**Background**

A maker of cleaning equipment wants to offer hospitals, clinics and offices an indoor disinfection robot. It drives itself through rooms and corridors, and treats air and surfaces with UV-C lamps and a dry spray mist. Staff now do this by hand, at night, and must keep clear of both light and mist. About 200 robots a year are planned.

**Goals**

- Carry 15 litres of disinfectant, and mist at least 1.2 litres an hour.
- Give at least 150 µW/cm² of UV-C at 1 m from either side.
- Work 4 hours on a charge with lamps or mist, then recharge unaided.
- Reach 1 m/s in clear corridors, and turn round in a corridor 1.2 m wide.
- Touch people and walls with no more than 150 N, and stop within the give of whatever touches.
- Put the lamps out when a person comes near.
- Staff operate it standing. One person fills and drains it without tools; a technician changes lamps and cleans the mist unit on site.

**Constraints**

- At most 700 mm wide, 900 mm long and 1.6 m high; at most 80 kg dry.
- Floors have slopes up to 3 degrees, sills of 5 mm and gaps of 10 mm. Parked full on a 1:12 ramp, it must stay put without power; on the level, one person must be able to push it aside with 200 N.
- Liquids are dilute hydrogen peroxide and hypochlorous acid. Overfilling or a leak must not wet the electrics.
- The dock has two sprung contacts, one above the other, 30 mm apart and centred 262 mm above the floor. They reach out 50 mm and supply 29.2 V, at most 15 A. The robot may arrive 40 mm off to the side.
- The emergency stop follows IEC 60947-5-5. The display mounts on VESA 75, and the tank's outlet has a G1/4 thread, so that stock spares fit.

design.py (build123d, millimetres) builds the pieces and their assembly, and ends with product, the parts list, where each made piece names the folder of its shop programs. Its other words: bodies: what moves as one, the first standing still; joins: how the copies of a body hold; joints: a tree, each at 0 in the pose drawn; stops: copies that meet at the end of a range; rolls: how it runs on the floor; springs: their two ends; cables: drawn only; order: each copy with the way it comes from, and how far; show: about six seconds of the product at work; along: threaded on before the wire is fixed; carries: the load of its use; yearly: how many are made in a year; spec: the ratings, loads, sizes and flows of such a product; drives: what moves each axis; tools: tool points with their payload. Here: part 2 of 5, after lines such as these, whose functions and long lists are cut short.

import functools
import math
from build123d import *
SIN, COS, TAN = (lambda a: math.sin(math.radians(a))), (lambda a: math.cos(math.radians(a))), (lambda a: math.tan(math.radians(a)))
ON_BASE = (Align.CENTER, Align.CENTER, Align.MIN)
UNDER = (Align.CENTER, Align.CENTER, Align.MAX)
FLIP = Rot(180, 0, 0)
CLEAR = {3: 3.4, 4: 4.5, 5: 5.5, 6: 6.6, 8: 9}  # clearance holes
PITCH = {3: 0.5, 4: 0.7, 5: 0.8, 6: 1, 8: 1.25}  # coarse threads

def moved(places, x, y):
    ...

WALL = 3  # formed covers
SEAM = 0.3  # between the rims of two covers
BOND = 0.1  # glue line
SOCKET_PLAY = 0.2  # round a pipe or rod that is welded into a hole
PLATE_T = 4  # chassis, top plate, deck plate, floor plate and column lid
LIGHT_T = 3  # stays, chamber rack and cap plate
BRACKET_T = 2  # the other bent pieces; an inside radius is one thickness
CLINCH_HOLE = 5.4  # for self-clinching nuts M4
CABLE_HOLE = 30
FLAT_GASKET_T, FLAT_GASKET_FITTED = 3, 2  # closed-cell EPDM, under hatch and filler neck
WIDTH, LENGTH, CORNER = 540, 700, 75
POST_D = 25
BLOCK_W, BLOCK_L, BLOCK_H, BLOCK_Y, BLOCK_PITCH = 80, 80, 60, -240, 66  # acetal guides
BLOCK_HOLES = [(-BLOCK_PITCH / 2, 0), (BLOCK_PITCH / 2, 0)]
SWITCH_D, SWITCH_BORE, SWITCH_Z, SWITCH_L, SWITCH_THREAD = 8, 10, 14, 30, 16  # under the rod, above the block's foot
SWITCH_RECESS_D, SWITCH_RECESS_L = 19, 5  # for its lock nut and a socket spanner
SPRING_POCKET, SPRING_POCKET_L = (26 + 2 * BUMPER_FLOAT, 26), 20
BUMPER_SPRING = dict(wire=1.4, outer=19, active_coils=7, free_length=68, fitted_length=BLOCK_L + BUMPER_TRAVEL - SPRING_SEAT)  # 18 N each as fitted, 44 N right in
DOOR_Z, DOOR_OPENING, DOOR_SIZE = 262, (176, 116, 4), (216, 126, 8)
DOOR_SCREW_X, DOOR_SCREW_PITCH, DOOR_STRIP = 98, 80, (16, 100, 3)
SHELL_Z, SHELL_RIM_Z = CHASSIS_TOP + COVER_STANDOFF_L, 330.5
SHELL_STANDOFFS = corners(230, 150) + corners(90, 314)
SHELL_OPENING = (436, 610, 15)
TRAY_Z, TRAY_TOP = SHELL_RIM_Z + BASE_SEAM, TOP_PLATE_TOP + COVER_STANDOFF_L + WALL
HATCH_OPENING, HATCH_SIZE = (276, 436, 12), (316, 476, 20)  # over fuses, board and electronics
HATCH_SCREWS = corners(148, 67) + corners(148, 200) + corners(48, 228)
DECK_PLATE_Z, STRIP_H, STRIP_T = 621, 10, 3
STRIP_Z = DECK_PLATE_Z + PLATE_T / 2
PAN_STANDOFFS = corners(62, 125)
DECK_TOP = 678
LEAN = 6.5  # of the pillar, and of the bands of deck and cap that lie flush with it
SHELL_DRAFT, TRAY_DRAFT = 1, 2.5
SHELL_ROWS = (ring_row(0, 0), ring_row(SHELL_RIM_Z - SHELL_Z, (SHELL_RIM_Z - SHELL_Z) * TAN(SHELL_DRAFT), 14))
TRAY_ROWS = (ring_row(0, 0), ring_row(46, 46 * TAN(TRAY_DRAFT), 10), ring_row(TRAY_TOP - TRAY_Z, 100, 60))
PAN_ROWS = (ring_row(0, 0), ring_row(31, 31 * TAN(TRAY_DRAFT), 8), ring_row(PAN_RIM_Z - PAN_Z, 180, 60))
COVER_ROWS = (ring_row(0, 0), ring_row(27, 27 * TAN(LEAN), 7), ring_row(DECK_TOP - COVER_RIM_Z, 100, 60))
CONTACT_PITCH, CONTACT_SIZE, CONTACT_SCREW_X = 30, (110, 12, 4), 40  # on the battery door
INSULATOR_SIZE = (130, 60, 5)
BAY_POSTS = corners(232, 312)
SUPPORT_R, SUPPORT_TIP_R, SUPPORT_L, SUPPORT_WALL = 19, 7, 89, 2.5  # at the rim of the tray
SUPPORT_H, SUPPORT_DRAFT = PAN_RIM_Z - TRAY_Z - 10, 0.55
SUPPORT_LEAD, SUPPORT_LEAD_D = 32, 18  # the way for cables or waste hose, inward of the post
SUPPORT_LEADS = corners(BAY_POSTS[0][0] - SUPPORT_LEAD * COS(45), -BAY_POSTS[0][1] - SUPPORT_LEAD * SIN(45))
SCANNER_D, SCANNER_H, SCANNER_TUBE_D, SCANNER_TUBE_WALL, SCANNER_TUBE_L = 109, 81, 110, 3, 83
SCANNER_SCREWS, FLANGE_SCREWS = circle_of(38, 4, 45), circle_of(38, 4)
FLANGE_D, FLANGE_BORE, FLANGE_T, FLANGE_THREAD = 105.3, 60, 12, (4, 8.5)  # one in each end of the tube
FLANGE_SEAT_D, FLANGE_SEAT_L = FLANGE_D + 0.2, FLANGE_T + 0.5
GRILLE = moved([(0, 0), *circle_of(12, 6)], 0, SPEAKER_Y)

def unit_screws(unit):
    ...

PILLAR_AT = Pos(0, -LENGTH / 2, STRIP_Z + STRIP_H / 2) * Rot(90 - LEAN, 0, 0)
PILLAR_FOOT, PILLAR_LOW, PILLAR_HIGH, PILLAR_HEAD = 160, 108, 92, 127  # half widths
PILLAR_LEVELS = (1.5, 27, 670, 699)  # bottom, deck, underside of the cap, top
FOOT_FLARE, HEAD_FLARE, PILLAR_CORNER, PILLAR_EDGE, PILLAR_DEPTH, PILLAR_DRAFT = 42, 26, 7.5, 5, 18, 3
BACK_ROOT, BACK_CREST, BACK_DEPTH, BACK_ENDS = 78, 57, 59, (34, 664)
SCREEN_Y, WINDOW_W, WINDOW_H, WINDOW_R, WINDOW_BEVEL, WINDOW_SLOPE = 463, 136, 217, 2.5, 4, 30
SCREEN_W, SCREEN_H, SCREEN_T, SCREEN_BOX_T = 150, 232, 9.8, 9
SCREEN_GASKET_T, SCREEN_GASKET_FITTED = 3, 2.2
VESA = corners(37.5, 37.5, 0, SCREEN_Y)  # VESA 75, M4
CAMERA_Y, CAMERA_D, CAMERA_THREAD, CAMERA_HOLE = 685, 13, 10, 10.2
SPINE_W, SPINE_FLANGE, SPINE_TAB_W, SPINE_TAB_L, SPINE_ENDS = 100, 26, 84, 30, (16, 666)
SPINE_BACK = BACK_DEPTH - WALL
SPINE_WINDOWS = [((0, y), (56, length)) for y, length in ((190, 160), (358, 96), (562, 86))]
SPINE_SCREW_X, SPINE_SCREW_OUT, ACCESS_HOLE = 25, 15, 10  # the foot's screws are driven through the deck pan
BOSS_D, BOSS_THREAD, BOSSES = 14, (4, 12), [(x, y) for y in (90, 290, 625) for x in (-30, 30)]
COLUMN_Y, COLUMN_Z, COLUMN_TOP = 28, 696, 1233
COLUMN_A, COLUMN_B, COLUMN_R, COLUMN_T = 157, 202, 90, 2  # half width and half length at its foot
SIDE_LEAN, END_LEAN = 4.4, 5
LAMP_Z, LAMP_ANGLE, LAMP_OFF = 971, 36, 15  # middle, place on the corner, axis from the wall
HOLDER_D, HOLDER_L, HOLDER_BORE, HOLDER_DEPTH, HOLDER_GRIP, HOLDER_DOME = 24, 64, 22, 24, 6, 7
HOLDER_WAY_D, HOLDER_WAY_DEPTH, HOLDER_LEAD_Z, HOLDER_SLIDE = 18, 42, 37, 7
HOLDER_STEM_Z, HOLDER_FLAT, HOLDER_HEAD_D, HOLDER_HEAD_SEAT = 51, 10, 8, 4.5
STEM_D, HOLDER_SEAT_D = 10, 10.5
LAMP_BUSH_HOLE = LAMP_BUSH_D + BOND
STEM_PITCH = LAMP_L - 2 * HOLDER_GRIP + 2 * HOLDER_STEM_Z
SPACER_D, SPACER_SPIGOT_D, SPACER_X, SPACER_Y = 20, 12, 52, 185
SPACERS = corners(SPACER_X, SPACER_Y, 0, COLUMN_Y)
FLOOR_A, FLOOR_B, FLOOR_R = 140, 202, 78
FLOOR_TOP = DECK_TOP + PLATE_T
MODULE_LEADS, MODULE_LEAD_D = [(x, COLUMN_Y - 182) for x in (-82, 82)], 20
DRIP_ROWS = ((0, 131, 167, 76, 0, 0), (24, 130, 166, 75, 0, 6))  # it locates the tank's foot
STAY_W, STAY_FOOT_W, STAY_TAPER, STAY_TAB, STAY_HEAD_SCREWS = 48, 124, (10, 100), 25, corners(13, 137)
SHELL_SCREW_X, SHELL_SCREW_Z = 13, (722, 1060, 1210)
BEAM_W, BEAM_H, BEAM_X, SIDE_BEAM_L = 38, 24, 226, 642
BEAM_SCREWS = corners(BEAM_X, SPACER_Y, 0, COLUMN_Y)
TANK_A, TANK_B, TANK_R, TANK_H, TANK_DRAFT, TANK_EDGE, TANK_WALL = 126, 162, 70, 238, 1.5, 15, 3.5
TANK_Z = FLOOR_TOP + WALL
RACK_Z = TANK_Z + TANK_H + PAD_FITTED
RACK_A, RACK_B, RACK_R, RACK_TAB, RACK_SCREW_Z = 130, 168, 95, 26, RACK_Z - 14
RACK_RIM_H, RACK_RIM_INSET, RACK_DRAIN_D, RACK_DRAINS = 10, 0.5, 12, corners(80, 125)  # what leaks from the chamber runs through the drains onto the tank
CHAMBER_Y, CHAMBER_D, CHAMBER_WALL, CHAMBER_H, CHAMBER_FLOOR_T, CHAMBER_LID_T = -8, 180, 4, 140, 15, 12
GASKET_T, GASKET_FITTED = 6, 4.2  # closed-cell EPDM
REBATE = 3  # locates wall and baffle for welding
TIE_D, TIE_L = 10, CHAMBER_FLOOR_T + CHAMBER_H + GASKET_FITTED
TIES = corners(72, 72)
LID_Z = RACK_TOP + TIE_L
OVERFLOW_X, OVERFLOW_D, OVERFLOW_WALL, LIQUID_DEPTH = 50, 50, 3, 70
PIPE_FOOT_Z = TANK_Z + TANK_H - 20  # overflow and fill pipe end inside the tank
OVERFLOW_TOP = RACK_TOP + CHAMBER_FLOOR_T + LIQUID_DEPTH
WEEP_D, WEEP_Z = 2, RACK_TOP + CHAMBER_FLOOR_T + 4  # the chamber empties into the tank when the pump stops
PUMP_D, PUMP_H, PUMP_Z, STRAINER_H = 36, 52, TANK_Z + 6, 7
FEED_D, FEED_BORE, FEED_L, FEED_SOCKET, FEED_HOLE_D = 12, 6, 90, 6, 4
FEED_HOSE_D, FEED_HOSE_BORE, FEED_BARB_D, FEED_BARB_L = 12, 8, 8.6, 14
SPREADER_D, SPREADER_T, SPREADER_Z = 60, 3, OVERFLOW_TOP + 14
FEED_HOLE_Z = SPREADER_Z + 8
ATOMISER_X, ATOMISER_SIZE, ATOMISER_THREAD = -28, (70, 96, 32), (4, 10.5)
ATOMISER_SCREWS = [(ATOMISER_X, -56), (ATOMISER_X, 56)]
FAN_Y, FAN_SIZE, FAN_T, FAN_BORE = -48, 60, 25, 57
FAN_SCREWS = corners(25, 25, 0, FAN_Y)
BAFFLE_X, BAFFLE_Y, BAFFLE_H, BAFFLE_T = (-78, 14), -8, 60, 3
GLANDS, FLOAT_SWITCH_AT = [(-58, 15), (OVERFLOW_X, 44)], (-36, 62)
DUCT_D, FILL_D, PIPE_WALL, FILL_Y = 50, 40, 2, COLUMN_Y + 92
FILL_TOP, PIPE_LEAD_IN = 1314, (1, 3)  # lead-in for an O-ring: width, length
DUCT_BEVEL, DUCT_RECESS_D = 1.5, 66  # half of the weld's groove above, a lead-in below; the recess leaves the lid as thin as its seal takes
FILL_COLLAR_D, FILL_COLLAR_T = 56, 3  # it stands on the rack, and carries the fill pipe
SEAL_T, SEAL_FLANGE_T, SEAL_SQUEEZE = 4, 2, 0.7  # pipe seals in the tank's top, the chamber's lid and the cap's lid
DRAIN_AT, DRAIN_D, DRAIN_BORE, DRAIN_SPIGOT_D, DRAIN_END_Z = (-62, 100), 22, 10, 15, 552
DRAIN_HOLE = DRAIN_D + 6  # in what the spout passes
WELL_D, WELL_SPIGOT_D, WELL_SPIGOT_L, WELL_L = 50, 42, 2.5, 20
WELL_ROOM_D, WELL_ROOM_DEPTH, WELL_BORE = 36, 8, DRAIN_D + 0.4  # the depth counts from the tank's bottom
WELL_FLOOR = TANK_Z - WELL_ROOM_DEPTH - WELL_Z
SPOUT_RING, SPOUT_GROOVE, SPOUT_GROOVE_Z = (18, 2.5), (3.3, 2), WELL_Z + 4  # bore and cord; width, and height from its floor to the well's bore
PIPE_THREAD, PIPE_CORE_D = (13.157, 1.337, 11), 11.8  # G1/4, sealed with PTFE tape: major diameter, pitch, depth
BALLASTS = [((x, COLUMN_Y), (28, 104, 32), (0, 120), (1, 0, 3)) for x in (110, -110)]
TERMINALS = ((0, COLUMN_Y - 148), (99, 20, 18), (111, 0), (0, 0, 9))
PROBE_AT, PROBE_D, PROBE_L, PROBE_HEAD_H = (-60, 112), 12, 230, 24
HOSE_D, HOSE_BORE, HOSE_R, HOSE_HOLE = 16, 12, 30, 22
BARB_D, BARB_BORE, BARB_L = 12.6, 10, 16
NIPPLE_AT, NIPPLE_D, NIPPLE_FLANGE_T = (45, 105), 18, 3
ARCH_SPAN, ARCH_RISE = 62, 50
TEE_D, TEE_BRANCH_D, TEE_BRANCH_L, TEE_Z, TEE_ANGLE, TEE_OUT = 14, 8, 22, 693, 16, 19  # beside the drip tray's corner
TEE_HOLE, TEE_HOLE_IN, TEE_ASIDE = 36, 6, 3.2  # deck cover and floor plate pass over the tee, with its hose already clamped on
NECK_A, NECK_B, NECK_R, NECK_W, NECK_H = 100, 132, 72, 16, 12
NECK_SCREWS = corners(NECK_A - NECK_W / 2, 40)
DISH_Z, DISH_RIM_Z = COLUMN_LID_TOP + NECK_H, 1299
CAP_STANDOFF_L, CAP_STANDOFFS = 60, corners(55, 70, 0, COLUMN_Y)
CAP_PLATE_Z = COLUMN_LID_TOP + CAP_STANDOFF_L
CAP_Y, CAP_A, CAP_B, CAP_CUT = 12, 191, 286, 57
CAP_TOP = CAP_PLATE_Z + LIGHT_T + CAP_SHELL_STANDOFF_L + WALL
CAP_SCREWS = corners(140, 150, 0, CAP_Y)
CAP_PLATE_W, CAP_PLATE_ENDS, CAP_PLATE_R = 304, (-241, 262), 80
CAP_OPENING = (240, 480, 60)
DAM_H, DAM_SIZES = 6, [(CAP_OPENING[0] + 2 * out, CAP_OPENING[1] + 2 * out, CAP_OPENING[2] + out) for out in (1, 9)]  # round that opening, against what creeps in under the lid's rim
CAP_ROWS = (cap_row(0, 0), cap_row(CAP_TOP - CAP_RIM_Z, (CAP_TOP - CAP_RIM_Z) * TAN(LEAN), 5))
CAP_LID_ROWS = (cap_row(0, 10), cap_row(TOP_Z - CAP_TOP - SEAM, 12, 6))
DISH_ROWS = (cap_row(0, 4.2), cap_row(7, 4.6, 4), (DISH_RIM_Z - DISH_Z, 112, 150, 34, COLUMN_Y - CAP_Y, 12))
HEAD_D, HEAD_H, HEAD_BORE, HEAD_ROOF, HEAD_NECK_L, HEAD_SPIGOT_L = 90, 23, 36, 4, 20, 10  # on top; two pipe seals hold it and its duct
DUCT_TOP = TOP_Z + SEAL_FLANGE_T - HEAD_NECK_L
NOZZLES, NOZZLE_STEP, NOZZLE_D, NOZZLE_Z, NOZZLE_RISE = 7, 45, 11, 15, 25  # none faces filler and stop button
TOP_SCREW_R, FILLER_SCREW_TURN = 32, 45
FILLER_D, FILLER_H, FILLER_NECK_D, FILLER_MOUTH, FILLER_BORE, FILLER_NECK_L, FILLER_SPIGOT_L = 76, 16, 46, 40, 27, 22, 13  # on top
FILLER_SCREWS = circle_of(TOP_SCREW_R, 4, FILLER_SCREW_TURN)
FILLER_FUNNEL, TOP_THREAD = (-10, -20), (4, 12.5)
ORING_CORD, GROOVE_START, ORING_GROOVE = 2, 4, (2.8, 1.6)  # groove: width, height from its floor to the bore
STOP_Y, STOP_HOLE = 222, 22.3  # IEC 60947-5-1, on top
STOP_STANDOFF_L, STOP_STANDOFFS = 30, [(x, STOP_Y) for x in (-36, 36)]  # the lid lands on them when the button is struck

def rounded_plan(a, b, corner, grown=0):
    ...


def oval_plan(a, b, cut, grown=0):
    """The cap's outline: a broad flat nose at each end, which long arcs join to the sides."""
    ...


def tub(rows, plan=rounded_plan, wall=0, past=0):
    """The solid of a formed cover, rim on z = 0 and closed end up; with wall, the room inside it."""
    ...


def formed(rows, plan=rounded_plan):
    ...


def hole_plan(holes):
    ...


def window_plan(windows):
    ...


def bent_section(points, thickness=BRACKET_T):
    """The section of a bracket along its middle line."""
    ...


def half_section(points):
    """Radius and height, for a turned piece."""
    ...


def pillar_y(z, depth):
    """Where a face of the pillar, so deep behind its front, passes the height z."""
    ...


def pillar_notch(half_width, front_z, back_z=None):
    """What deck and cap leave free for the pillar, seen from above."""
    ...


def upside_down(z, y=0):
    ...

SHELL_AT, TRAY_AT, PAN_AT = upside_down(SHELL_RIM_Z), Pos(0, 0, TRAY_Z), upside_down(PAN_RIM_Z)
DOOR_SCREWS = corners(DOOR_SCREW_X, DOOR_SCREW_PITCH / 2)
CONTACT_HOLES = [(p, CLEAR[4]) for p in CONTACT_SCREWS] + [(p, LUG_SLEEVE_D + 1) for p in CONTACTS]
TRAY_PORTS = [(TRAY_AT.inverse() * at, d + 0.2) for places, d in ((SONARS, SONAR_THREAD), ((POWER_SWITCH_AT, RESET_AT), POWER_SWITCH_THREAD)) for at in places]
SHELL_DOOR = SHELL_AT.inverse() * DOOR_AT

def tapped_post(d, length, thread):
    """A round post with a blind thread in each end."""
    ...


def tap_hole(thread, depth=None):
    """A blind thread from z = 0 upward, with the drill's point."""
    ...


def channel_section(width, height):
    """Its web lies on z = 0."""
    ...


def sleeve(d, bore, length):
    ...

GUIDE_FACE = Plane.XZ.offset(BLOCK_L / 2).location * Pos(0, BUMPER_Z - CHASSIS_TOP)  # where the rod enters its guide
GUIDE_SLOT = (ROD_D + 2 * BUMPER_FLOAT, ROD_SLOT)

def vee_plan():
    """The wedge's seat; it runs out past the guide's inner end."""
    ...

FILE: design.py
def make_bumper_guide():
    """About its foot, between the two screws; the spring lies at -y."""
    with BuildPart() as block:
        Box(BLOCK_W, BLOCK_L, BLOCK_H, align=ON_BASE)
        for size, depth in ((GUIDE_SLOT, BLOCK_L), (SPRING_POCKET, SPRING_POCKET_L)):
            with BuildSketch(GUIDE_FACE):
                SlotOverall(*size)
            extrude(amount=-depth, mode=Mode.SUBTRACT)
        extrude(vee_plan(), amount=BLOCK_H, mode=Mode.SUBTRACT)
        with Locations(Location((0, -BLOCK_L / 2, SWITCH_Z), (90, 0, 0))):
            CounterBoreHole(SWITCH_D / 2, SWITCH_BORE / 2, BLOCK_L - SWITCH_THREAD)
        with Locations(Location((0, BLOCK_L / 2, SWITCH_Z), (-90, 0, 0))):
            Hole(SWITCH_RECESS_D / 2, SWITCH_RECESS_L)
        with Locations(*BLOCK_HOLES):
            Hole(CLEAR[6] / 2)
    return block.part


# ================================================================ Covers of the base, bay and deck

SHELL_HOLES = [(p, CLEAR[5]) for p in SHELL_STANDOFFS]  # wide, so that the plastic can grow


def make_base_shell():
    with BuildPart() as shell:
        add(formed(SHELL_ROWS))
        with BuildSketch():
            RectangleRounded(*SHELL_OPENING)
            add(hole_plan(SHELL_HOLES))
        extrude(amount=SHELL_RIM_Z, mode=Mode.SUBTRACT)
        with BuildSketch(SHELL_DOOR):
            RectangleRounded(*DOOR_OPENING)
            with Locations(*DOOR_SCREWS):
                Circle(CLEAR[5] / 2)
        extrude(amount=3 * WALL, dir=(0, COS(SHELL_DRAFT), -SIN(SHELL_DRAFT)), both=True, mode=Mode.SUBTRACT)  # square to the front wall, on which it stands to be cut
    return shell.part


def make_battery_door():
    with BuildPart() as door:
        with BuildSketch():
            RectangleRounded(*DOOR_SIZE)
            add(hole_plan(CONTACT_HOLES + [(p, CLEAR[4]) for p in DOOR_SCREWS]), mode=Mode.SUBTRACT)
        extrude(amount=WALL)
    return door.part


DOOR_STRIP_TAPS = [(0, -DOOR_SCREW_PITCH / 2), (0, DOOR_SCREW_PITCH / 2)]


def make_door_strip():
    """Bonded inside the shell, beside the opening; it has the threads for the door's screws."""
    with BuildPart() as strip:
        with BuildSketch():
            RectangleRounded(*DOOR_STRIP)
            with Locations(*DOOR_STRIP_TAPS):
                Circle(2, mode=Mode.SUBTRACT)
        extrude(amount=PLATE_T)
    return strip.part


def make_charge_insulator():
    with BuildPart() as plate:
        with BuildSketch():
            RectangleRounded(*INSULATOR_SIZE[:2], 8)
            add(hole_plan(CONTACT_HOLES), mode=Mode.SUBTRACT)
        extrude(amount=INSULATOR_SIZE[2])
    return plate.part


def make_charge_contact():
    with BuildPart() as strip:
        with BuildSketch():
            SlotOverall(*CONTACT_SIZE[:2])
            with GridLocations(CONTACT_SCREW_X, 0, 3, 1):
                Circle(2, mode=Mode.SUBTRACT)
        extrude(amount=CONTACT_SIZE[2])
    return strip.part


BAY_HOLES = [(p, POST_D + 2) for p in BAY_POSTS] + [(p, SUPPORT_LEAD_D) for p in SUPPORT_LEADS]
TRAY_HOLES = BAY_HOLES + [(p, CLEAR[5]) for p in HATCH_SCREWS]


def make_tray():
    with BuildPart() as tray:
        add(formed(TRAY_ROWS))
        with BuildSketch():
            RectangleRounded(*HATCH_OPENING)
            add(hole_plan(TRAY_HOLES))
        extrude(amount=100, mode=Mode.SUBTRACT)
        for at, d in TRAY_PORTS:
            with Locations(at):
                Cylinder(d / 2, 4 * WALL, mode=Mode.SUBTRACT)
    return tray.part


def make_hatch():
    """It lies on its gasket, above the tray's top, which drains down the slope round it."""
    with BuildPart() as hatch:
        with BuildSketch():
            RectangleRounded(*HATCH_SIZE)
            with Locations(*HATCH_SCREWS):
                Circle(CLEAR[4] / 2, mode=Mode.SUBTRACT)
        extrude(amount=WALL)
    return hatch.part


def make_hatch_gasket():
    with BuildPart() as gasket:
        with BuildSketch():
            RectangleRounded(*HATCH_SIZE)
            RectangleRounded(*HATCH_OPENING, mode=Mode.SUBTRACT)
            with Locations(*HATCH_SCREWS):
                Circle(CLEAR[4] / 2, mode=Mode.SUBTRACT)
        extrude(amount=FLAT_GASKET_T)
    return gasket.part


def blade_plan(inset):
    """A wedge that points along -x, at the scanner."""
    big, small = SUPPORT_R - inset, SUPPORT_TIP_R - inset
    flank = math.degrees(math.acos((SUPPORT_TIP_R - SUPPORT_R) / SUPPORT_L))
    with BuildSketch() as plan:
        Circle(big)
        with Locations((-SUPPORT_L, 0)):
            Circle(small)
        Polygon(*[(x + r * COS(flank), side * r * SIN(flank)) for x, r, side in ((0, big, 1), (-SUPPORT_L, small, 1), (-SUPPORT_L, small, -1), (0, big, -1))], align=None)
    return plan.sketch


SUPPORTS = [Pos(x, y, TRAY_Z) * Rot(0, 0, math.degrees(math.atan2(math.copysign(1, y), math.copysign(1, x)))) for x, y in BAY_POSTS]


def blade(inset):
    with BuildPart() as body:
        loft([Pos(0, 0, z) * blade_plan(inset + z * TAN(SUPPORT_DRAFT)) for z in (0, SUPPORT_H)], ruled=True)
    return body.part


def support_ends():
    """Tray and deck pan as solids about a post, each grown by the glue line."""
    here = SUPPORTS[1].inverse()
    return here * Pos(0, 0, BOND) * TRAY_AT * tub(TRAY_ROWS, past=2), here * Pos(0, 0, -BOND) * PAN_AT * tub(PAN_ROWS)


def make_bay_support():
    """About its post; both ends follow the covers that it is bonded to."""
    with BuildPart() as support:
        add(blade(0))
        add([blade(SUPPORT_WALL), *support_ends()], mode=Mode.SUBTRACT)
    return support.part


def spine_screws(z):
    """In the spine's tab whose middle lies at that height."""
    return [(x, pillar_y(z, SPINE_BACK - BRACKET_T / 2) - SPINE_SCREW_OUT) for x in (-SPINE_SCREW_X, SPINE_SCREW_X)]


SPINE_FOOT_Z, SPINE_HEAD_Z = DECK_PLATE_Z + PLATE_T + BRACKET_T / 2, CAP_PLATE_Z - BRACKET_T / 2
PAN_HOLES = [*BAY_HOLES, ((0, 0), SCANNER_TUBE_D + 2), ((-DRAIN_AT[0], DRAIN_AT[1]), DRAIN_HOLE), *[(p, CLEAR[5]) for p in PAN_STANDOFFS + GRILLE], *[(p, ACCESS_HOLE) for p in spine_screws(SPINE_FOOT_Z)]]


def make_deck_pan():
    with BuildPart() as pan:
        add(formed(PAN_ROWS))
        extrude(hole_plan(PAN_HOLES), amount=100, both=True, mode=Mode.SUBTRACT)
    return pan.part


DECK_WINDOWS = [((0, -225), (330, 90)), ((0, 272), (404, 74)), ((150, COLUMN_Y), (100, 320)), ((-150, COLUMN_Y), (100, 320))]


def make_deck_plate():
    inset = STRIP_T + 0.2
    with BuildPart() as plate:
        with BuildSketch():
            RectangleRounded(WIDTH - 2 * inset, LENGTH - 2 * inset, CORNER - inset)
            add(window_plan(DECK_WINDOWS), mode=Mode.SUBTRACT)
        extrude(amount=PLATE_T)
        for places, d in ((BAY_POSTS, CLEAR[8]), (SPACERS + BEAM_SCREWS, CLEAR[6]), (PAN_STANDOFFS + FLANGE_SCREWS + spine_screws(SPINE_FOOT_Z), CLEAR[4]), ([(0, 0)], CABLE_HOLE), ([DRAIN_AT], DRAIN_HOLE)):
            with Locations(*places):
                Hole(d / 2)
    return plate.part


def beam(length, holes):
    with BuildPart() as channel:
        extrude(channel_section(BEAM_W, BEAM_H), amount=length / 2, both=True)
        extrude(hole_plan(holes), amount=BRACKET_T, mode=Mode.SUBTRACT)
    return channel.part


def make_side_beam():
    """On the deck plate, from bay post to bay post; it has the holes for both sides of the robot."""
    return beam(SIDE_BEAM_L, [((x - BEAM_X, y), CLEAR[8]) for x, y in BAY_POSTS[:2]] + [((0, side * y), CLEAR[6]) for _, y in BEAM_SCREWS[:2] for side in (1, -1)])


def make_cross_beam():
    """Under the deck plate and two spacers; it hangs on the side beams."""
    return beam(2 * BEAM_X + BEAM_W, [((0, side * y), CLEAR[6]) for y in (SPACER_X, BEAM_X) for side in (1, -1)])


def strip_line():
    x, y = WIDTH / 2 - STRIP_T / 2, LENGTH / 2 - STRIP_T / 2
    with BuildLine() as line:
        FilletPolyline((-x, -SEAM), (-x, -y), (x, -y), (x, -SEAM), radius=CORNER - STRIP_T / 2)
    return line.wire()


def make_trim_strip():
    path = strip_line()
    with BuildPart() as strip:
        with BuildSketch(Plane(path @ 0, x_dir=(1, 0, 0), z_dir=path % 0)):
            Rectangle(STRIP_T, STRIP_H)
        sweep(path=path)
    return strip.part


def radial_places(d, z):
    """Of the three screws round a scanner flange; z points out."""
    return [Rot(0, 0, 22.5 + 120 * k) * Pos(d / 2, 0, z) * Rot(0, 90, 0) for k in range(3)]


TUBE_PLACES = [place for z in (SCANNER_TUBE_L - FLANGE_T / 2, FLANGE_T / 2) for place in radial_places(SCANNER_TUBE_D, z)]


def make_scanner_tube():
    with BuildPart() as tube:
        add(sleeve(SCANNER_TUBE_D, SCANNER_TUBE_D - 2 * SCANNER_TUBE_WALL, SCANNER_TUBE_L))
        with Locations(Pos(0, 0, 0), upside_down(SCANNER_TUBE_L)):
            Cylinder(FLANGE_SEAT_D / 2, FLANGE_SEAT_L, align=ON_BASE, mode=Mode.SUBTRACT)
        with Locations(*TUBE_PLACES):
            Cylinder(CLEAR[4] / 2, 3 * SCANNER_TUBE_WALL, mode=Mode.SUBTRACT)
    return tube.part


def make_scanner_flange():
    """The upper one hangs on the deck plate by its threads; the lower one carries the scanner by its plain holes."""
    with BuildPart() as flange:
        Cylinder(FLANGE_D / 2, FLANGE_T, align=ON_BASE)
        chamfer(flange.edges().filter_by(GeomType.CIRCLE), 0.5)
        for places, d in (([(0, 0)], FLANGE_BORE), (SCANNER_SCREWS, CLEAR[4]), (FLANGE_SCREWS, 4)):
            with Locations(*places):
                Hole(d / 2)
        with Locations(*[place * FLIP for place in radial_places(FLANGE_D, FLANGE_T / 2)]):
            add(tap_hole(*FLANGE_THREAD), mode=Mode.SUBTRACT)
    return flange.part


TEE_AT = Pos(DRIP_ROWS[0][1] - DRIP_ROWS[0][3], COLUMN_Y + DRIP_ROWS[0][2] - DRIP_ROWS[0][3], TEE_Z) * Rot(0, 0, -TEE_ANGLE) * Pos(0, DRIP_ROWS[0][3] + TEE_OUT)  # its branch points along -y
WASTE_AT, TEE_HOLE_AT = [tuple((TEE_AT * Pos(0, -inward)).position)[:2] for inward in (0, TEE_HOLE_IN)]
COVER_HOLES = [*[(p, SPACER_SPIGOT_D + 2) for p in SPACERS], *[(p, MODULE_LEAD_D + 6) for p in MODULE_LEADS], (DRAIN_AT, WELL_D + 4), (TEE_HOLE_AT, TEE_HOLE)]


def cover_notch():
    return pillar_notch(PILLAR_FOOT, 660, 670)


def make_deck_cover():
    with BuildPart() as cover:
        add(formed(COVER_ROWS))
        extrude(cover_notch(), amount=100, both=True, mode=Mode.SUBTRACT)
        extrude(hole_plan(COVER_HOLES), amount=100, both=True, mode=Mode.SUBTRACT)
    return cover.part


SPACER_L = DECK_TOP - DECK_PLATE_Z - PLATE_T


def make_module_spacer():
    """Its spigot passes the deck cover, so that the module is bolted on metal."""
    body, spigot = SPACER_D / 2, SPACER_SPIGOT_D / 2
    with BuildPart() as spacer:
        revolve(half_section([(0, 0), (body - 0.5, 0), (body, 0.5), (body, SPACER_L - WALL), (spigot, SPACER_L - WALL), (spigot, SPACER_L - 0.5), (spigot - 0.5, SPACER_L), (0, SPACER_L)]), Axis.Z)
        add(tap_hole(6), mode=Mode.SUBTRACT)
        add(upside_down(SPACER_L) * tap_hole(6), mode=Mode.SUBTRACT)
    return spacer.part


# ================================================================ Pillar

def pillar_plan(inset=0):
    bottom, deck, cap, top = PILLAR_LEVELS
    half = [(PILLAR_FOOT - inset, bottom + inset), (PILLAR_FOOT - inset, deck - inset), (PILLAR_LOW - inset, deck - inset), (PILLAR_HIGH - inset, cap + inset), (PILLAR_HEAD - inset, cap + inset), (PILLAR_HEAD - inset, top - inset)]
    with BuildSketch() as plan:
        Polygon(*half, *[(-x, y) for x, y in half[::-1]], align=None)
        for (x, y), r in zip(half, [PILLAR_CORNER - inset] * 2 + [FOOT_FLARE + inset, HEAD_FLARE + inset] + [PILLAR_CORNER - inset] * 2):
            fillet([v for v in plan.vertices() if math.hypot(abs(v.X) - x, v.Y - y) < 0.01], r)
    return plan.sketch


@functools.cache
def pillar_body(wall=0, past=0):
    """The front shell as a solid; with wall, the room inside it."""
    with BuildPart() as body:
        loft([Pos(0, 0, -depth) * pillar_plan(wall + (PILLAR_DEPTH - depth) * TAN(PILLAR_DRAFT)) for depth in (PILLAR_DEPTH + past, wall)], ruled=True)
        fillet(body.faces().sort_by(Axis.Z)[-1].edges(), max(PILLAR_EDGE - wall, wall))
    return body.part


def make_pillar_front():
    with BuildPart() as front:
        add(pillar_body())
        add(pillar_body(WALL, 1), mode=Mode.SUBTRACT)
        with BuildSketch():
            with Locations((0, SCREEN_Y)):
                RectangleRounded(WINDOW_W, WINDOW_H, WINDOW_R)
        extrude(amount=-WALL, mode=Mode.SUBTRACT)
        for grown, z in ((0, -WINDOW_BEVEL * TAN(WINDOW_SLOPE)), (WINDOW_BEVEL, 0)):  # the bevel round the screen
            with BuildSketch(Pos(0, SCREEN_Y, z)):
                add(rounded_plan(WINDOW_W / 2, WINDOW_H / 2, WINDOW_R, grown))
        loft(ruled=True, mode=Mode.SUBTRACT)
        with Locations((0, CAMERA_Y)):
            Hole(CAMERA_HOLE / 2, depth=WALL)
    return front.part


def back_section(wall=0, reach=PILLAR_FOOT):
    """What lies in front of the back shell's outer face, across the pillar; with wall, in front of its inner face."""
    slope = math.degrees(math.atan((BACK_ROOT - BACK_CREST) / (BACK_DEPTH - PILLAR_DEPTH)))
    shift = wall * TAN(45 - slope / 2)
    half = [(BACK_CREST - shift, wall - BACK_DEPTH), (BACK_ROOT - shift, wall - PILLAR_DEPTH), (reach, wall - PILLAR_DEPTH), (reach, 0)]
    with BuildSketch(Plane.XZ) as section:
        Polygon(*half, *[(-x, z) for x, z in half[::-1]], align=None)
        for (x, z), r in zip(half, (7 - wall, 3 + wall)):
            fillet([v for v in section.vertices() if math.hypot(abs(v.X) - x, v.Y - z) < 0.01], r)
    return section.sketch


def back_outline():
    """The flange lies inside the front shell's rim."""
    with BuildSketch() as outline:
        add(pillar_plan(WALL + 0.6))
        with Locations((0, BACK_ENDS[0])):
            Rectangle(2 * PILLAR_FOOT, BACK_ENDS[1] - BACK_ENDS[0], align=(Align.CENTER, Align.MIN), mode=Mode.INTERSECT)
        with Locations((0, BACK_ENDS[0])):
            Rectangle(2 * PILLAR_LOW + 16, BACK_ENDS[1] - BACK_ENDS[0], align=(Align.CENTER, Align.MIN), mode=Mode.INTERSECT)
    return outline.sketch


def make_pillar_back():
    with BuildPart() as back:
        extrude(back_section() - back_section(WALL), amount=PILLAR_LEVELS[-1], dir=(0, 1, 0))
        extrude(back_outline(), amount=BACK_DEPTH + 1, both=True, mode=Mode.INTERSECT)
        with Locations(*VESA, *BOSSES):
            Hole(CLEAR[5] / 2)
    return back.part


def make_spine():
    middle, x = BRACKET_T / 2 - SPINE_BACK, SPINE_W / 2 - BRACKET_T / 2
    ends = [(z - STRIP_Z - STRIP_H / 2 - middle * SIN(LEAN)) / COS(LEAN) for z in (SPINE_FOOT_Z, SPINE_HEAD_Z)]
    tips = [(y - SPINE_TAB_L * SIN(LEAN), middle + SPINE_TAB_L * COS(LEAN)) for y in ends]
    with BuildPart() as spine:
        extrude(Plane.XZ.offset(-SPINE_ENDS[0]) * bent_section([(-x, SPINE_FLANGE - SPINE_BACK), (-x, middle), (x, middle), (x, SPINE_FLANGE - SPINE_BACK)]), amount=SPINE_ENDS[1] - SPINE_ENDS[0], dir=(0, 1, 0))
        extrude(Plane.YZ * bent_section([tips[0], (ends[0], middle), (ends[1], middle), tips[1]]), amount=SPINE_TAB_W / 2, both=True)
        with Locations(*VESA, *BOSSES):
            Hole(CLEAR[4] / 2)
        extrude(window_plan(SPINE_WINDOWS), amount=-BACK_DEPTH, mode=Mode.SUBTRACT)
        with Locations(*SPINE_NUTS):
            Cylinder(CLINCH_HOLE / 2, 3 * BRACKET_T, mode=Mode.SUBTRACT)
    return spine.part


SPINE_NUTS = [PILLAR_AT.inverse() * Pos(x, y, z) * Rot(turn, 0, 0) * Pos(0, 0, BRACKET_T / 2) for z, turn in ((SPINE_FOOT_Z, 0), (SPINE_HEAD_Z, 180)) for x, y in spine_screws(z)]
BOSS_L = SPINE_BACK - BRACKET_T - WALL


def make_pillar_boss():
    with BuildPart() as boss:
        Cylinder(BOSS_D / 2, BOSS_L - BOND, align=ON_BASE)
        add(tap_hole(*BOSS_THREAD), mode=Mode.SUBTRACT)
    return boss.part


def make_screen_gasket():
    with BuildPart() as gasket:
        with BuildSketch():
            RectangleRounded(SCREEN_W, SCREEN_H, 4)
            RectangleRounded(WINDOW_W + 2, WINDOW_H + 2, WINDOW_R, mode=Mode.SUBTRACT)
        extrude(amount=SCREEN_GASKET_T)
    return gasket.part


# ================================================================ Lamp column; x and y from its middle

def column_half(z, inset=0):
    """Half width and half length at that height."""
    return COLUMN_A - (z - COLUMN_Z) * TAN(SIDE_LEAN) - inset / COS(SIDE_LEAN), COLUMN_B - (z - COLUMN_Z) * TAN(END_LEAN) - inset / COS(END_LEAN)


def column_body(inset):
    """Two tapers that cross, with rolled corners; it runs past both ends."""
    with BuildPart() as body:
        for k, (plane, mode) in enumerate(((Plane.XZ, Mode.ADD), (Plane.YZ, Mode.INTERSECT))):
            half = [(column_half(z, inset)[k], z - COLUMN_Z) for z in (COLUMN_Z - 30, COLUMN_TOP + 30)]
            with BuildSketch(plane):
                Polygon(*half, *[(-u, z) for u, z in half[::-1]], align=None)
            extrude(amount=2 * COLUMN_B, both=True, mode=mode)
        fillet([e for e in body.edges() if e.bounding_box().size.Z > 100], COLUMN_R - inset)
    return body.part


def lamp_place(end):
    """On the wall under a lamp's middle: y runs up the lamp, z out. end: -1 and 1 on the corners, 0 on the side."""
    a, b = column_half(LAMP_Z, COLUMN_R)
    up = Vector(-TAN(SIDE_LEAN), -end * TAN(END_LEAN), 1).normalized()
    out = Vector(COS(SIDE_LEAN), 0, SIN(SIDE_LEAN)).rotate(Axis((0, 0, 0), up), end * LAMP_ANGLE)
    return Plane(Vector(a, end * b, LAMP_Z - COLUMN_Z) + (out - up * (out.Z / up.Z)) * COLUMN_R, x_dir=up.cross(out), z_dir=out).location


def end_place(x, z, end):
    """On the column's outer face at the front (-1) or rear (1); z points out."""
    return Plane((x, end * column_half(z)[1], z - COLUMN_Z), x_dir=(1, 0, 0), z_dir=(0, end * COS(END_LEAN), SIN(END_LEAN))).location


COLUMN_AT = Pos(0, COLUMN_Y, COLUMN_Z)
STEM_PLACES = [lamp_place(end) * Rot(0, 0, turn) * Pos(0, STEM_PITCH / 2) for end in (-1, 0, 1) for turn in (0, 180)]
LAMP_BUSH_AT = Pos(0, HOLDER_LEAD_Z - HOLDER_STEM_Z)  # from its stem
NUT_RISE = 0.1  # on the rolled corners a nut bears on its rim
SHELL_NUTS = [at * Pos(0, 0, -COLUMN_T - NUT_RISE * (k // 2 != 1)) * FLIP for k, at in enumerate(STEM_PLACES)]
SEAM_PLACES = [end_place(SHELL_SCREW_X, z, end) for end in (-1, 1) for z in SHELL_SCREW_Z]
RACK_PLACES = [end_place(x, RACK_SCREW_Z, end) for end in (-1, 1) for x in (-SHELL_SCREW_X, SHELL_SCREW_X)]


def make_column_shell():
    """The half at +x, about the middle of its foot; bright anodised, it is the lamps' reflector."""
    with BuildPart() as shell:
        add(column_body(0))
        add(column_body(COLUMN_T), mode=Mode.SUBTRACT)
        with Locations((SEAM / 2, 0, 0)):
            Box(2 * COLUMN_A, 3 * COLUMN_B, COLUMN_TOP - COLUMN_Z - SEAM, align=(Align.MIN, Align.CENTER, Align.MIN), mode=Mode.INTERSECT)
        for places, d in ((STEM_PLACES, CLINCH_HOLE), ([at * LAMP_BUSH_AT for at in STEM_PLACES], LAMP_BUSH_HOLE), (SEAM_PLACES + RACK_PLACES[1::2], CLEAR[4])):
            with Locations(*places):
                Cylinder(d / 2, 3 * COLUMN_T, mode=Mode.SUBTRACT)
    return shell.part


STAY_NUTS = [*[end_place(x, z, -1) * Pos(0, 0, -COLUMN_T - LIGHT_T) * FLIP for z in SHELL_SCREW_Z for x in (-SHELL_SCREW_X, SHELL_SCREW_X)],
             *[Pos(x, y, COLUMN_TOP - COLUMN_Z - LIGHT_T) * FLIP for x, y in STAY_HEAD_SCREWS if y < 0]]


def make_stay():
    """The front one, which lies against both shells at their seam; its wide foot takes a push from the side."""
    foot, head = [(-column_half(z, COLUMN_T + LIGHT_T / 2)[1], z - COLUMN_Z) for z in (FLOOR_TOP + LIGHT_T / 2, COLUMN_TOP - LIGHT_T / 2)]
    half = [(STAY_FOOT_W / 2, -STAY_FOOT_W), (STAY_FOOT_W / 2, STAY_TAPER[0]), (STAY_W / 2, STAY_TAPER[1]), (STAY_W / 2, COLUMN_TOP)]
    with BuildPart() as stay:
        extrude(Plane.YZ * bent_section([(foot[0] + STAY_TAB, foot[1]), foot, head, (head[0] + STAY_TAB, head[1])], LIGHT_T), amount=STAY_FOOT_W, both=True)
        with BuildSketch(Plane(end_place(0, COLUMN_Z, -1))) as outline:
            Polygon(*half, *[(-x, y) for x, y in half[::-1]], align=None)
            fillet(outline.vertices(), 20)
        extrude(amount=2 * STAY_TAB, both=True, mode=Mode.INTERSECT)
        for places, d in ((STAY_NUTS, CLINCH_HOLE), ([at * Pos(0, 0, -COLUMN_T) for at in RACK_PLACES[:2]], CLEAR[4]), ([Pos(x, -SPACER_Y, foot[1]) for x in (-SPACER_X, SPACER_X)], CLEAR[6])):
            with Locations(*places):
                Cylinder(d / 2, 3 * LIGHT_T, mode=Mode.SUBTRACT)
    return stay.part


def make_floor_plate():
    with BuildPart() as plate:
        with BuildSketch():
            RectangleRounded(2 * FLOOR_A, 2 * FLOOR_B, FLOOR_R)
        extrude(amount=PLATE_T)
        for places, d in ((SPACERS, CLEAR[6]), (MODULE_LEADS, MODULE_LEAD_D), ([DRAIN_AT], WELL_D + 2), ([TEE_HOLE_AT], TEE_HOLE)):
            with Locations(*moved(places, 0, -COLUMN_Y)):
                Hole(d / 2)
    return plate.part


DRIP_AT = upside_down(FLOOR_TOP + DRIP_ROWS[1][0], COLUMN_Y)
DRIP_HOLES = [((-DRAIN_AT[0], DRAIN_AT[1] - COLUMN_Y), WELL_SPIGOT_D + BOND)]
DRIP_PORT = (DRIP_AT.inverse() * TEE_AT * Pos(0, -TEE_OUT) * Rot(-90, 0, 0), TEE_BRANCH_D + BOND)


def make_drip_tray():
    with BuildPart() as tray:
        add(formed(DRIP_ROWS))
        extrude(hole_plan(DRIP_HOLES), amount=100, both=True, mode=Mode.SUBTRACT)
        with Locations(DRIP_PORT[0]):
            Cylinder(DRIP_PORT[1] / 2, 4 * WALL, mode=Mode.SUBTRACT)
    return tray.part


RACK_UNIT_SCREWS = [p for unit in (*BALLASTS, TERMINALS) for p in unit_screws(unit)]
RACK_NUTS = [Pos(0, 0, COLUMN_Z - RACK_Z) * at * Pos(0, 0, -COLUMN_T - 2 * LIGHT_T) * FLIP for at in RACK_PLACES] + [Pos(x, y - COLUMN_Y) * FLIP for x, y in RACK_UNIT_SCREWS]


def make_chamber_rack():
    """It holds the tank down, and carries chamber and ballasts."""
    top, tip = [(column_half(z, COLUMN_T + 1.5 * LIGHT_T)[1], z - RACK_Z) for z in (RACK_Z + LIGHT_T / 2, RACK_Z - RACK_TAB)]
    with BuildPart() as rack:
        with BuildSketch():
            RectangleRounded(2 * RACK_A, 2 * RACK_B, RACK_R)
            with Locations(NIPPLE_AT, (NIPPLE_AT[0], NIPPLE_AT[1] + ARCH_SPAN)):  # the overflow hose comes up, and goes down again at the edge
                Circle(HOSE_HOLE / 2 + 1, mode=Mode.SUBTRACT)
        extrude(amount=LIGHT_T)
        extrude(Plane.YZ * bent_section([(-tip[0], tip[1]), (-top[0], top[1]), top, tip], LIGHT_T), amount=STAY_W / 2, both=True)
        for places, d in ((moved(TIES, 0, CHAMBER_Y - COLUMN_Y), CLEAR[5]), ([(OVERFLOW_X, CHAMBER_Y - COLUMN_Y)], OVERFLOW_D + 2), ([(0, FILL_Y - COLUMN_Y)], FILL_D + 2), ([PROBE_AT], PROBE_D + 1), (RACK_DRAINS, RACK_DRAIN_D)):
            with Locations(*places):
                Hole(d / 2, depth=2 * LIGHT_T)
        with Locations(*RACK_NUTS):
            Cylinder(CLINCH_HOLE / 2, 3 * LIGHT_T, mode=Mode.SUBTRACT)
    return rack.part


def rim_plan(inset):
    """The rack's outline, which passes the overflow hose on the inside."""
    with BuildSketch() as plan:
        RectangleRounded(2 * (RACK_A - inset), 2 * (RACK_B - inset), RACK_R - inset)
        with Locations((NIPPLE_AT[0], NIPPLE_AT[1] + ARCH_SPAN)):
            Circle(HOSE_HOLE / 2 + 1 + inset, mode=Mode.SUBTRACT)
    return plan.sketch


def make_rack_rim():
    """It keeps a leak from the chamber on the rack, until it finds the drains."""
    with BuildPart() as rim:
        with BuildSketch():
            add(rim_plan(RACK_RIM_INSET))
            add(rim_plan(RACK_RIM_INSET + WALL), mode=Mode.SUBTRACT)
        extrude(amount=RACK_RIM_H)
    return rim.part


def holder_slot():
    """For the bush; it also drains the lower holder."""
    with BuildSketch(Plane.YZ) as slot:
        with Locations((0, HOLDER_LEAD_Z - HOLDER_SLIDE / 2)):
            SlotCenterToCenter(HOLDER_SLIDE + 0.5, LAMP_BUSH_HOLE, rotation=90)
    return slot.sketch

def make_lamp_holder():
    """Mouth on z = 0; the stem's seat faces -x."""
    bore, way = HOLDER_BORE / 2, HOLDER_WAY_D / 2
    with BuildPart() as holder:
        Cylinder(HOLDER_D / 2, HOLDER_L, align=ON_BASE)
        fillet(holder.edges().sort_by(Axis.Z)[-1], HOLDER_DOME)
        revolve(half_section([(0, 0), (bore + 0.3, 0), (bore, 0.3), (bore, HOLDER_DEPTH), (way, HOLDER_DEPTH), (way, HOLDER_WAY_DEPTH), (0, HOLDER_WAY_DEPTH)]), Axis.Z, mode=Mode.SUBTRACT)
        extrude(holder_slot(), amount=HOLDER_D, dir=(-1, 0, 0), mode=Mode.SUBTRACT)
        with Locations(Location((-HOLDER_FLAT, 0, HOLDER_STEM_Z), (0, 90, 0))):
            Cylinder(HOLDER_SEAT_D / 2, 3, align=UNDER, mode=Mode.SUBTRACT)
        with Locations(Location((HOLDER_D / 2, 0, HOLDER_STEM_Z), (0, 90, 0))):
            CounterBoreHole(CLEAR[4] / 2, HOLDER_HEAD_D / 2, HOLDER_D / 2 - HOLDER_HEAD_SEAT)
    return holder.part


def make_column_lid():
    with BuildPart() as lid:
        with BuildSketch():
            RectangleRounded(*(2 * v for v in column_half(COLUMN_TOP)), COLUMN_R)
            RectangleRounded(80, 2 * (NECK_B - NECK_W), 30, mode=Mode.SUBTRACT)  # duct, fill pipe
        extrude(amount=PLATE_T)
        for places, d in ((NECK_SCREWS, 4), (STAY_HEAD_SCREWS, CLEAR[4]), (moved(CAP_STANDOFFS, 0, -COLUMN_Y), CLEAR[6])):
            with Locations(*places):
                Hole(d / 2)
    return lid.part


def make_neck_ring():
    with BuildPart() as neck:
        with BuildSketch():
            RectangleRounded(2 * NECK_A, 2 * NECK_B, NECK_R)
            RectangleRounded(2 * (NECK_A - NECK_W), 2 * (NECK_B - NECK_W), NECK_R - NECK_W, mode=Mode.SUBTRACT)
            with Locations(*NECK_SCREWS):
                Circle(CLEAR[5] / 2, mode=Mode.SUBTRACT)
        extrude(amount=NECK_H)
    return neck.part


# ================================================================ Tank and mist chamber

TANK_PORTS = [((OVERFLOW_X, CHAMBER_Y - COLUMN_Y), OVERFLOW_D + 2 * SEAL_T), ((0, FILL_Y - COLUMN_Y), FILL_D + 2 * SEAL_T), (PROBE_AT, PROBE_D + 2 * SEAL_T), (NIPPLE_AT, DRAIN_SPIGOT_D)]
TANK_DRAIN = (DRAIN_AT[0], DRAIN_AT[1] - COLUMN_Y)


def tank_body(wall=0):
    with BuildPart() as body:
        for z in (wall, TANK_H - wall):
            inset = wall + z * TAN(TANK_DRAFT)
            with BuildSketch(Plane.XY.offset(z)):
                RectangleRounded(2 * (TANK_A - inset), 2 * (TANK_B - inset), TANK_R - inset)
        loft(ruled=True)
        fillet([e for e in body.edges() if e.bounding_box().size.Z < 0.01], TANK_EDGE - wall)
    return body.part


def make_tank():
    with BuildPart() as tank:
        add(tank_body())
        add(tank_body(TANK_WALL), mode=Mode.SUBTRACT)
        for (x, y), d in TANK_PORTS:
            with Locations((x, y, TANK_H)):
                Hole(d / 2, depth=2 * TANK_WALL)
        with Locations(TANK_DRAIN):
            Cylinder(DRAIN_SPIGOT_D / 2, 4 * TANK_WALL, mode=Mode.SUBTRACT)
    return tank.part


DRAIN_L = TANK_Z - DRAIN_END_Z


def make_drain_spout():
    major, _, depth = PIPE_THREAD
    outer, spigot, bore, core = DRAIN_D / 2, DRAIN_SPIGOT_D / 2 - 0.05, DRAIN_BORE / 2, PIPE_CORE_D / 2
    with BuildPart() as spout:
        revolve(half_section([(major / 2, 0), (outer - 0.5, 0), (outer, 0.5), (outer, DRAIN_L), (spigot, DRAIN_L), (spigot, DRAIN_L + TANK_WALL - 0.5), (spigot - 0.5, DRAIN_L + TANK_WALL), (bore, DRAIN_L + TANK_WALL),
                              (bore, depth + 3), (core, depth + 3), (core, depth), (major / 2, depth)]), Axis.Z)
        with Locations((0, 0, SPOUT_GROOVE_Z - DRAIN_END_Z)):
            add(sleeve(WELL_BORE, WELL_BORE - 2 * SPOUT_GROOVE[1], SPOUT_GROOVE[0]), mode=Mode.SUBTRACT)
    return spout.part


def make_spout_well():
    """Its shoulder is cemented under the drip tray; its spigot ends just short of the tank."""
    outer, spigot, room, bore, (width, depth) = WELL_D / 2, WELL_SPIGOT_D / 2, WELL_ROOM_D / 2, WELL_BORE / 2, PIPE_LEAD_IN
    top = WELL_L + WELL_SPIGOT_L
    with BuildPart() as well:
        revolve(half_section([(bore, 0), (outer, 0), (outer, WELL_L), (spigot, WELL_L), (spigot, top - 0.5), (spigot - 0.5, top), (room, top), (room, WELL_FLOOR), (bore + width, WELL_FLOOR), (bore, WELL_FLOOR - depth)]), Axis.Z)
    return well.part


def make_overflow_nipple():
    """Its flange lies on the tank's top."""
    flange, spigot, barb, bore, tip = NIPPLE_D / 2, DRAIN_SPIGOT_D / 2 - 0.05, BARB_D / 2, BARB_BORE / 2, NIPPLE_FLANGE_T + BARB_L
    with BuildPart() as nipple:
        revolve(half_section([(bore, -TANK_WALL), (spigot - 0.5, -TANK_WALL), (spigot, 0.5 - TANK_WALL), (spigot, 0), (flange, 0), (flange, NIPPLE_FLANGE_T), (barb, NIPPLE_FLANGE_T), (barb, tip - 2), (barb - 0.5, tip), (bore, tip)]), Axis.Z)
    return nipple.part


CHAMBER_SPIGOT_D = CHAMBER_D - 2 * CHAMBER_WALL - SOCKET_PLAY


def make_chamber_floor():
    with BuildPart() as floor:
        with BuildSketch():
            Circle(CHAMBER_D / 2 + 3)
            with Locations((OVERFLOW_X, 0)):
                Circle((OVERFLOW_D + SOCKET_PLAY) / 2, mode=Mode.SUBTRACT)
        extrude(amount=CHAMBER_FLOOR_T)
        with Locations((0, 0, CHAMBER_FLOOR_T - REBATE)):
            add(sleeve(2 * CHAMBER_D, CHAMBER_SPIGOT_D, REBATE), mode=Mode.SUBTRACT)
        with Locations(*[upside_down(CHAMBER_FLOOR_T) * Pos(-x, y) for x, y in ATOMISER_SCREWS]):
            add(tap_hole(*ATOMISER_THREAD), mode=Mode.SUBTRACT)
    return floor.part


def make_chamber_wall():
    return sleeve(CHAMBER_D, CHAMBER_D - 2 * CHAMBER_WALL, CHAMBER_H + REBATE)


def make_chamber_gasket():
    return sleeve(CHAMBER_D + 4, CHAMBER_D - 2 * CHAMBER_WALL - 4, GASKET_T)


DUCT_AT = (0, COLUMN_Y - CHAMBER_Y)
CHAMBER_LID_TAPS = [(FAN_SCREWS, 4, PITCH[4]), (GLANDS, 12, 1.5), ([FLOAT_SWITCH_AT], 8, PITCH[8])]


def baffle_slot():
    with BuildSketch() as slot:
        with Locations((sum(BAFFLE_X) / 2, BAFFLE_Y - BAFFLE_T / 2)):
            SlotCenterToCenter(BAFFLE_X[1] - BAFFLE_X[0], BAFFLE_T + SOCKET_PLAY)
    return slot.sketch


def make_chamber_lid():
    with BuildPart() as lid:
        with BuildSketch():
            RectangleRounded(CHAMBER_D + 6, CHAMBER_D + 6, 50)
        extrude(amount=CHAMBER_LID_T)
        for places, d in (*[tap[:2] for tap in CHAMBER_LID_TAPS], (TIES, CLEAR[5]), ([(0, FAN_Y)], FAN_BORE), ([DUCT_AT], DUCT_D + 2 * SEAL_T)):
            with Locations(*places):
                Hole(d / 2)
        with Locations(DUCT_AT):
            Cylinder(DUCT_RECESS_D / 2, CHAMBER_LID_T - TANK_WALL, align=ON_BASE, mode=Mode.SUBTRACT)
        with Locations((OVERFLOW_X, 0)):
            Cylinder((FEED_D + SOCKET_PLAY) / 2, FEED_SOCKET, align=ON_BASE, mode=Mode.SUBTRACT)
        extrude(baffle_slot(), amount=REBATE, mode=Mode.SUBTRACT)
    return lid.part


def make_tie_post():
    return tapped_post(TIE_D, TIE_L, 5)


WEEP_AT = Location((-OVERFLOW_D / 2, 0, WEEP_Z - PIPE_FOOT_Z), (0, -90, 0))


def make_overflow_pipe():
    with BuildPart() as pipe:
        add(sleeve(OVERFLOW_D, OVERFLOW_D - 2 * OVERFLOW_WALL, OVERFLOW_TOP - PIPE_FOOT_Z))
        with Locations(WEEP_AT):
            Cylinder(WEEP_D / 2, 3 * OVERFLOW_WALL, mode=Mode.SUBTRACT)
    return pipe.part


PUMP_TOP = PUMP_Z + PUMP_H
FEED_Z = LID_Z + FEED_SOCKET - FEED_L
FEED_HOSE_L = FEED_Z + FEED_BARB_L - PUMP_TOP


def make_feed_tube():
    """The pump hangs on its tail by a hose, inside the overflow pipe; the liquid leaves by the cross hole above the spreader."""
    outer, barb, bore = FEED_D / 2, FEED_BARB_D / 2, FEED_BORE / 2
    with BuildPart() as tube:
        revolve(half_section([(bore, 0), (barb - 0.5, 0), (barb, 2), (barb, FEED_BARB_L), (outer, FEED_BARB_L), (outer, FEED_L), (bore, FEED_L)]), Axis.Z)
        with Locations(Location((0, 0, FEED_HOLE_Z - FEED_Z), (90, 0, 0))):
            Cylinder(FEED_HOLE_D / 2, 2 * FEED_D, mode=Mode.SUBTRACT)
    return tube.part


def make_spreader():
    return sleeve(SPREADER_D, FEED_D + SOCKET_PLAY, SPREADER_T)


def make_baffle():
    with BuildPart() as baffle:
        Box(BAFFLE_X[1] - BAFFLE_X[0], BAFFLE_H, BAFFLE_T, align=ON_BASE)
        fillet(baffle.edges().filter_by(Axis.Z).group_by(Axis.Y)[0], 5)
    return baffle.part


def make_mist_duct():
    """It is welded to the outlet head in a V groove, which is dressed flush to pass the seal."""
    outer, bore, length = DUCT_D / 2, DUCT_D / 2 - PIPE_WALL, DUCT_TOP - LID_Z
    with BuildPart() as duct:
        revolve(half_section([(bore, 0), (outer - DUCT_BEVEL, 0), (outer, DUCT_BEVEL), (outer, length - DUCT_BEVEL), (outer - DUCT_BEVEL, length), (bore, length)]), Axis.Z)
    return duct.part


def make_fill_pipe():
    """Its upper end takes a spigot with an O-ring."""
    outer, bore, length, (width, depth) = FILL_D / 2, FILL_D / 2 - PIPE_WALL, FILL_TOP - PIPE_FOOT_Z, PIPE_LEAD_IN
    with BuildPart() as pipe:
        revolve(half_section([(bore, 0), (outer, 0), (outer, length), (bore + width, length), (bore, length - depth)]), Axis.Z)
    return pipe.part


def make_fill_collar():
    return sleeve(FILL_COLLAR_D, FILL_D + SOCKET_PLAY, FILL_COLLAR_T)


def sealed_spigot(bore, end):
    """Half section of a spigot with an O-ring groove for that bore, from its end upward."""
    r, groove, (width, height) = bore / 2 - 0.15, end + GROOVE_START, ORING_GROOVE
    return [(r - 1, end), (r, end + 2), (r, groove), (bore / 2 - height, groove), (bore / 2 - height, groove + width), (r, groove + width)]


NOZZLE_PLACES = [Rot(0, 0, 90 + NOZZLE_STEP * (k + 1)) * Pos(HEAD_D / 2 - NOZZLE_Z * TAN(NOZZLE_RISE), 0, NOZZLE_Z) * Rot(0, 90 - NOZZLE_RISE, 0) for k in range(NOZZLES)]
NOZZLE_L = (HEAD_D - HEAD_BORE) / 2


def make_outlet_head():
    neck, spigot, end = DUCT_D / 2, (DUCT_D - SOCKET_PLAY) / 2 - PIPE_WALL, -HEAD_NECK_L - HEAD_SPIGOT_L
    with BuildPart() as head:
        revolve(half_section([(HEAD_BORE / 2, end), (spigot - 1, end), (spigot, end + 1), (spigot, -HEAD_NECK_L), (neck - DUCT_BEVEL, -HEAD_NECK_L), (neck, DUCT_BEVEL - HEAD_NECK_L), (neck, 0),
                              (HEAD_D / 2, 0), (HEAD_D / 2 - HEAD_H * TAN(NOZZLE_RISE), HEAD_H), (0, HEAD_H), (0, HEAD_H - HEAD_ROOF), (HEAD_BORE / 2, HEAD_H - HEAD_ROOF)]), Axis.Z)
        fillet(head.edges().sort_by(Axis.Z)[-1], 3)
        with Locations(*[at * Pos(0, 0, 1) for at in NOZZLE_PLACES]):
            Cylinder(NOZZLE_D / 2, NOZZLE_L + 1, align=UNDER, mode=Mode.SUBTRACT)
    return head.part


def make_filler_neck():
    end = -FILLER_NECK_L - FILLER_SPIGOT_L
    spigot = sealed_spigot(FILL_D - 2 * PIPE_WALL, end)
    with BuildPart() as neck:
        revolve(half_section([(FILLER_BORE / 2, end), *spigot, (spigot[-1][0], 1 - FILLER_NECK_L), (FILLER_NECK_D / 2, 1 - FILLER_NECK_L), (FILLER_NECK_D / 2, 0), (FILLER_D / 2, 0), (FILLER_D / 2, FILLER_H - 2), (FILLER_D / 2 - 2, FILLER_H),
                              (FILLER_MOUTH / 2 + 2, FILLER_H), (FILLER_MOUTH / 2, FILLER_H - 2), (FILLER_MOUTH / 2, FILLER_FUNNEL[0]), (FILLER_BORE / 2, FILLER_FUNNEL[1])]), Axis.Z)
        with Locations(*FILLER_SCREWS):
            add(tap_hole(*TOP_THREAD), mode=Mode.SUBTRACT)
    return neck.part


def make_flange_gasket():
    with BuildPart() as gasket:
        add(sleeve(FILLER_D, FILLER_NECK_D + 1, FLAT_GASKET_T))
        with PolarLocations(TOP_SCREW_R, len(FILLER_SCREWS)):
            Hole(CLEAR[4] / 2)
    return gasket.part


# ================================================================ Cap; x and y from its middle

DISH_AT = upside_down(DISH_RIM_Z, CAP_Y)
DISH_HOLES = [(p, CLEAR[5]) for p in moved(NECK_SCREWS, 0, COLUMN_Y - CAP_Y)]
CAP_HOLES = [(p, CLEAR[4]) for p in moved(CAP_SCREWS, 0, -CAP_Y)]


def dish_openings():
    with BuildSketch() as openings:
        with Locations((0, COLUMN_Y - CAP_Y)):
            RectangleRounded(2 * (NECK_A - NECK_W - 2), 2 * (NECK_B - NECK_W - 2), NECK_R - NECK_W)
        with Locations((0, -CAP_Y)):
            add(pillar_notch(PILLAR_HEAD, DISH_RIM_Z - 6, DISH_RIM_Z - 17))
    return openings.sketch


def make_cap_dish():
    with BuildPart() as dish:
        add(formed(DISH_ROWS, oval_plan))
        extrude(dish_openings() + hole_plan(DISH_HOLES), amount=100, both=True, mode=Mode.SUBTRACT)
    return dish.part


def make_cap_plate():
    """About the robot's axis; it guides the duct, and centres the fill pipe under its spigot."""
    front, rear = CAP_PLATE_ENDS
    with BuildPart() as plate:
        with BuildSketch():
            with Locations((0, (front + rear) / 2)):
                RectangleRounded(CAP_PLATE_W, rear - front, CAP_PLATE_R)
            with Locations((0, -140)):
                RectangleRounded(190, 120, 20, mode=Mode.SUBTRACT)
            with Locations((-100, COLUMN_Y), (100, COLUMN_Y)):
                RectangleRounded(54, 180, 20, mode=Mode.SUBTRACT)
        extrude(amount=LIGHT_T)
        for places, d in ((CAP_STANDOFFS, CLEAR[6]), (CAP_SCREWS + STOP_STANDOFFS + spine_screws(SPINE_HEAD_Z), CLEAR[4]), ([(0, STOP_Y)], 56), ([(0, COLUMN_Y)], DUCT_D + 2), ([(0, FILL_Y)], FILL_D + 1)):
            with Locations(*places):
                Hole(d / 2)
    return plate.part


def cap_openings():
    with BuildSketch() as openings:
        RectangleRounded(*CAP_OPENING)
        with Locations((0, -CAP_Y)):
            add(pillar_notch(PILLAR_HEAD, CAP_TOP))
    return openings.sketch


def make_cap_shell():
    with BuildPart() as shell:
        add(formed(CAP_ROWS, oval_plan))
        extrude(cap_openings() + hole_plan(CAP_HOLES), amount=100, both=True, mode=Mode.SUBTRACT)
    return shell.part


def make_cap_dam():
    with BuildPart() as dam:
        with BuildSketch():
            RectangleRounded(*DAM_SIZES[1])
            RectangleRounded(*DAM_SIZES[0], mode=Mode.SUBTRACT)
        extrude(amount=DAM_H)
    return dam.part


FILLER_PLACES = moved(FILLER_SCREWS, 0, FILL_Y)
CAP_LID_HOLES = [((x, y - CAP_Y), d) for (x, y), d in [((0, COLUMN_Y), DUCT_D + 2 * SEAL_T), ((0, FILL_Y), FILLER_NECK_D + 1), ((0, STOP_Y), STOP_HOLE), *[(p, CLEAR[4]) for p in CAP_SCREWS + FILLER_PLACES]]]


def make_cap_lid():
    with BuildPart() as lid:
        add(formed(CAP_LID_ROWS, oval_plan))
        extrude(hole_plan(CAP_LID_HOLES), amount=100, both=True, mode=Mode.SUBTRACT)
    return lid.part


def make_bumper_spring():
    """The room that its coils take, as fitted."""
    return sleeve(BUMPER_SPRING["outer"], BUMPER_SPRING["outer"] - 2 * BUMPER_SPRING["wire"], BUMPER_SPRING["fitted_length"])
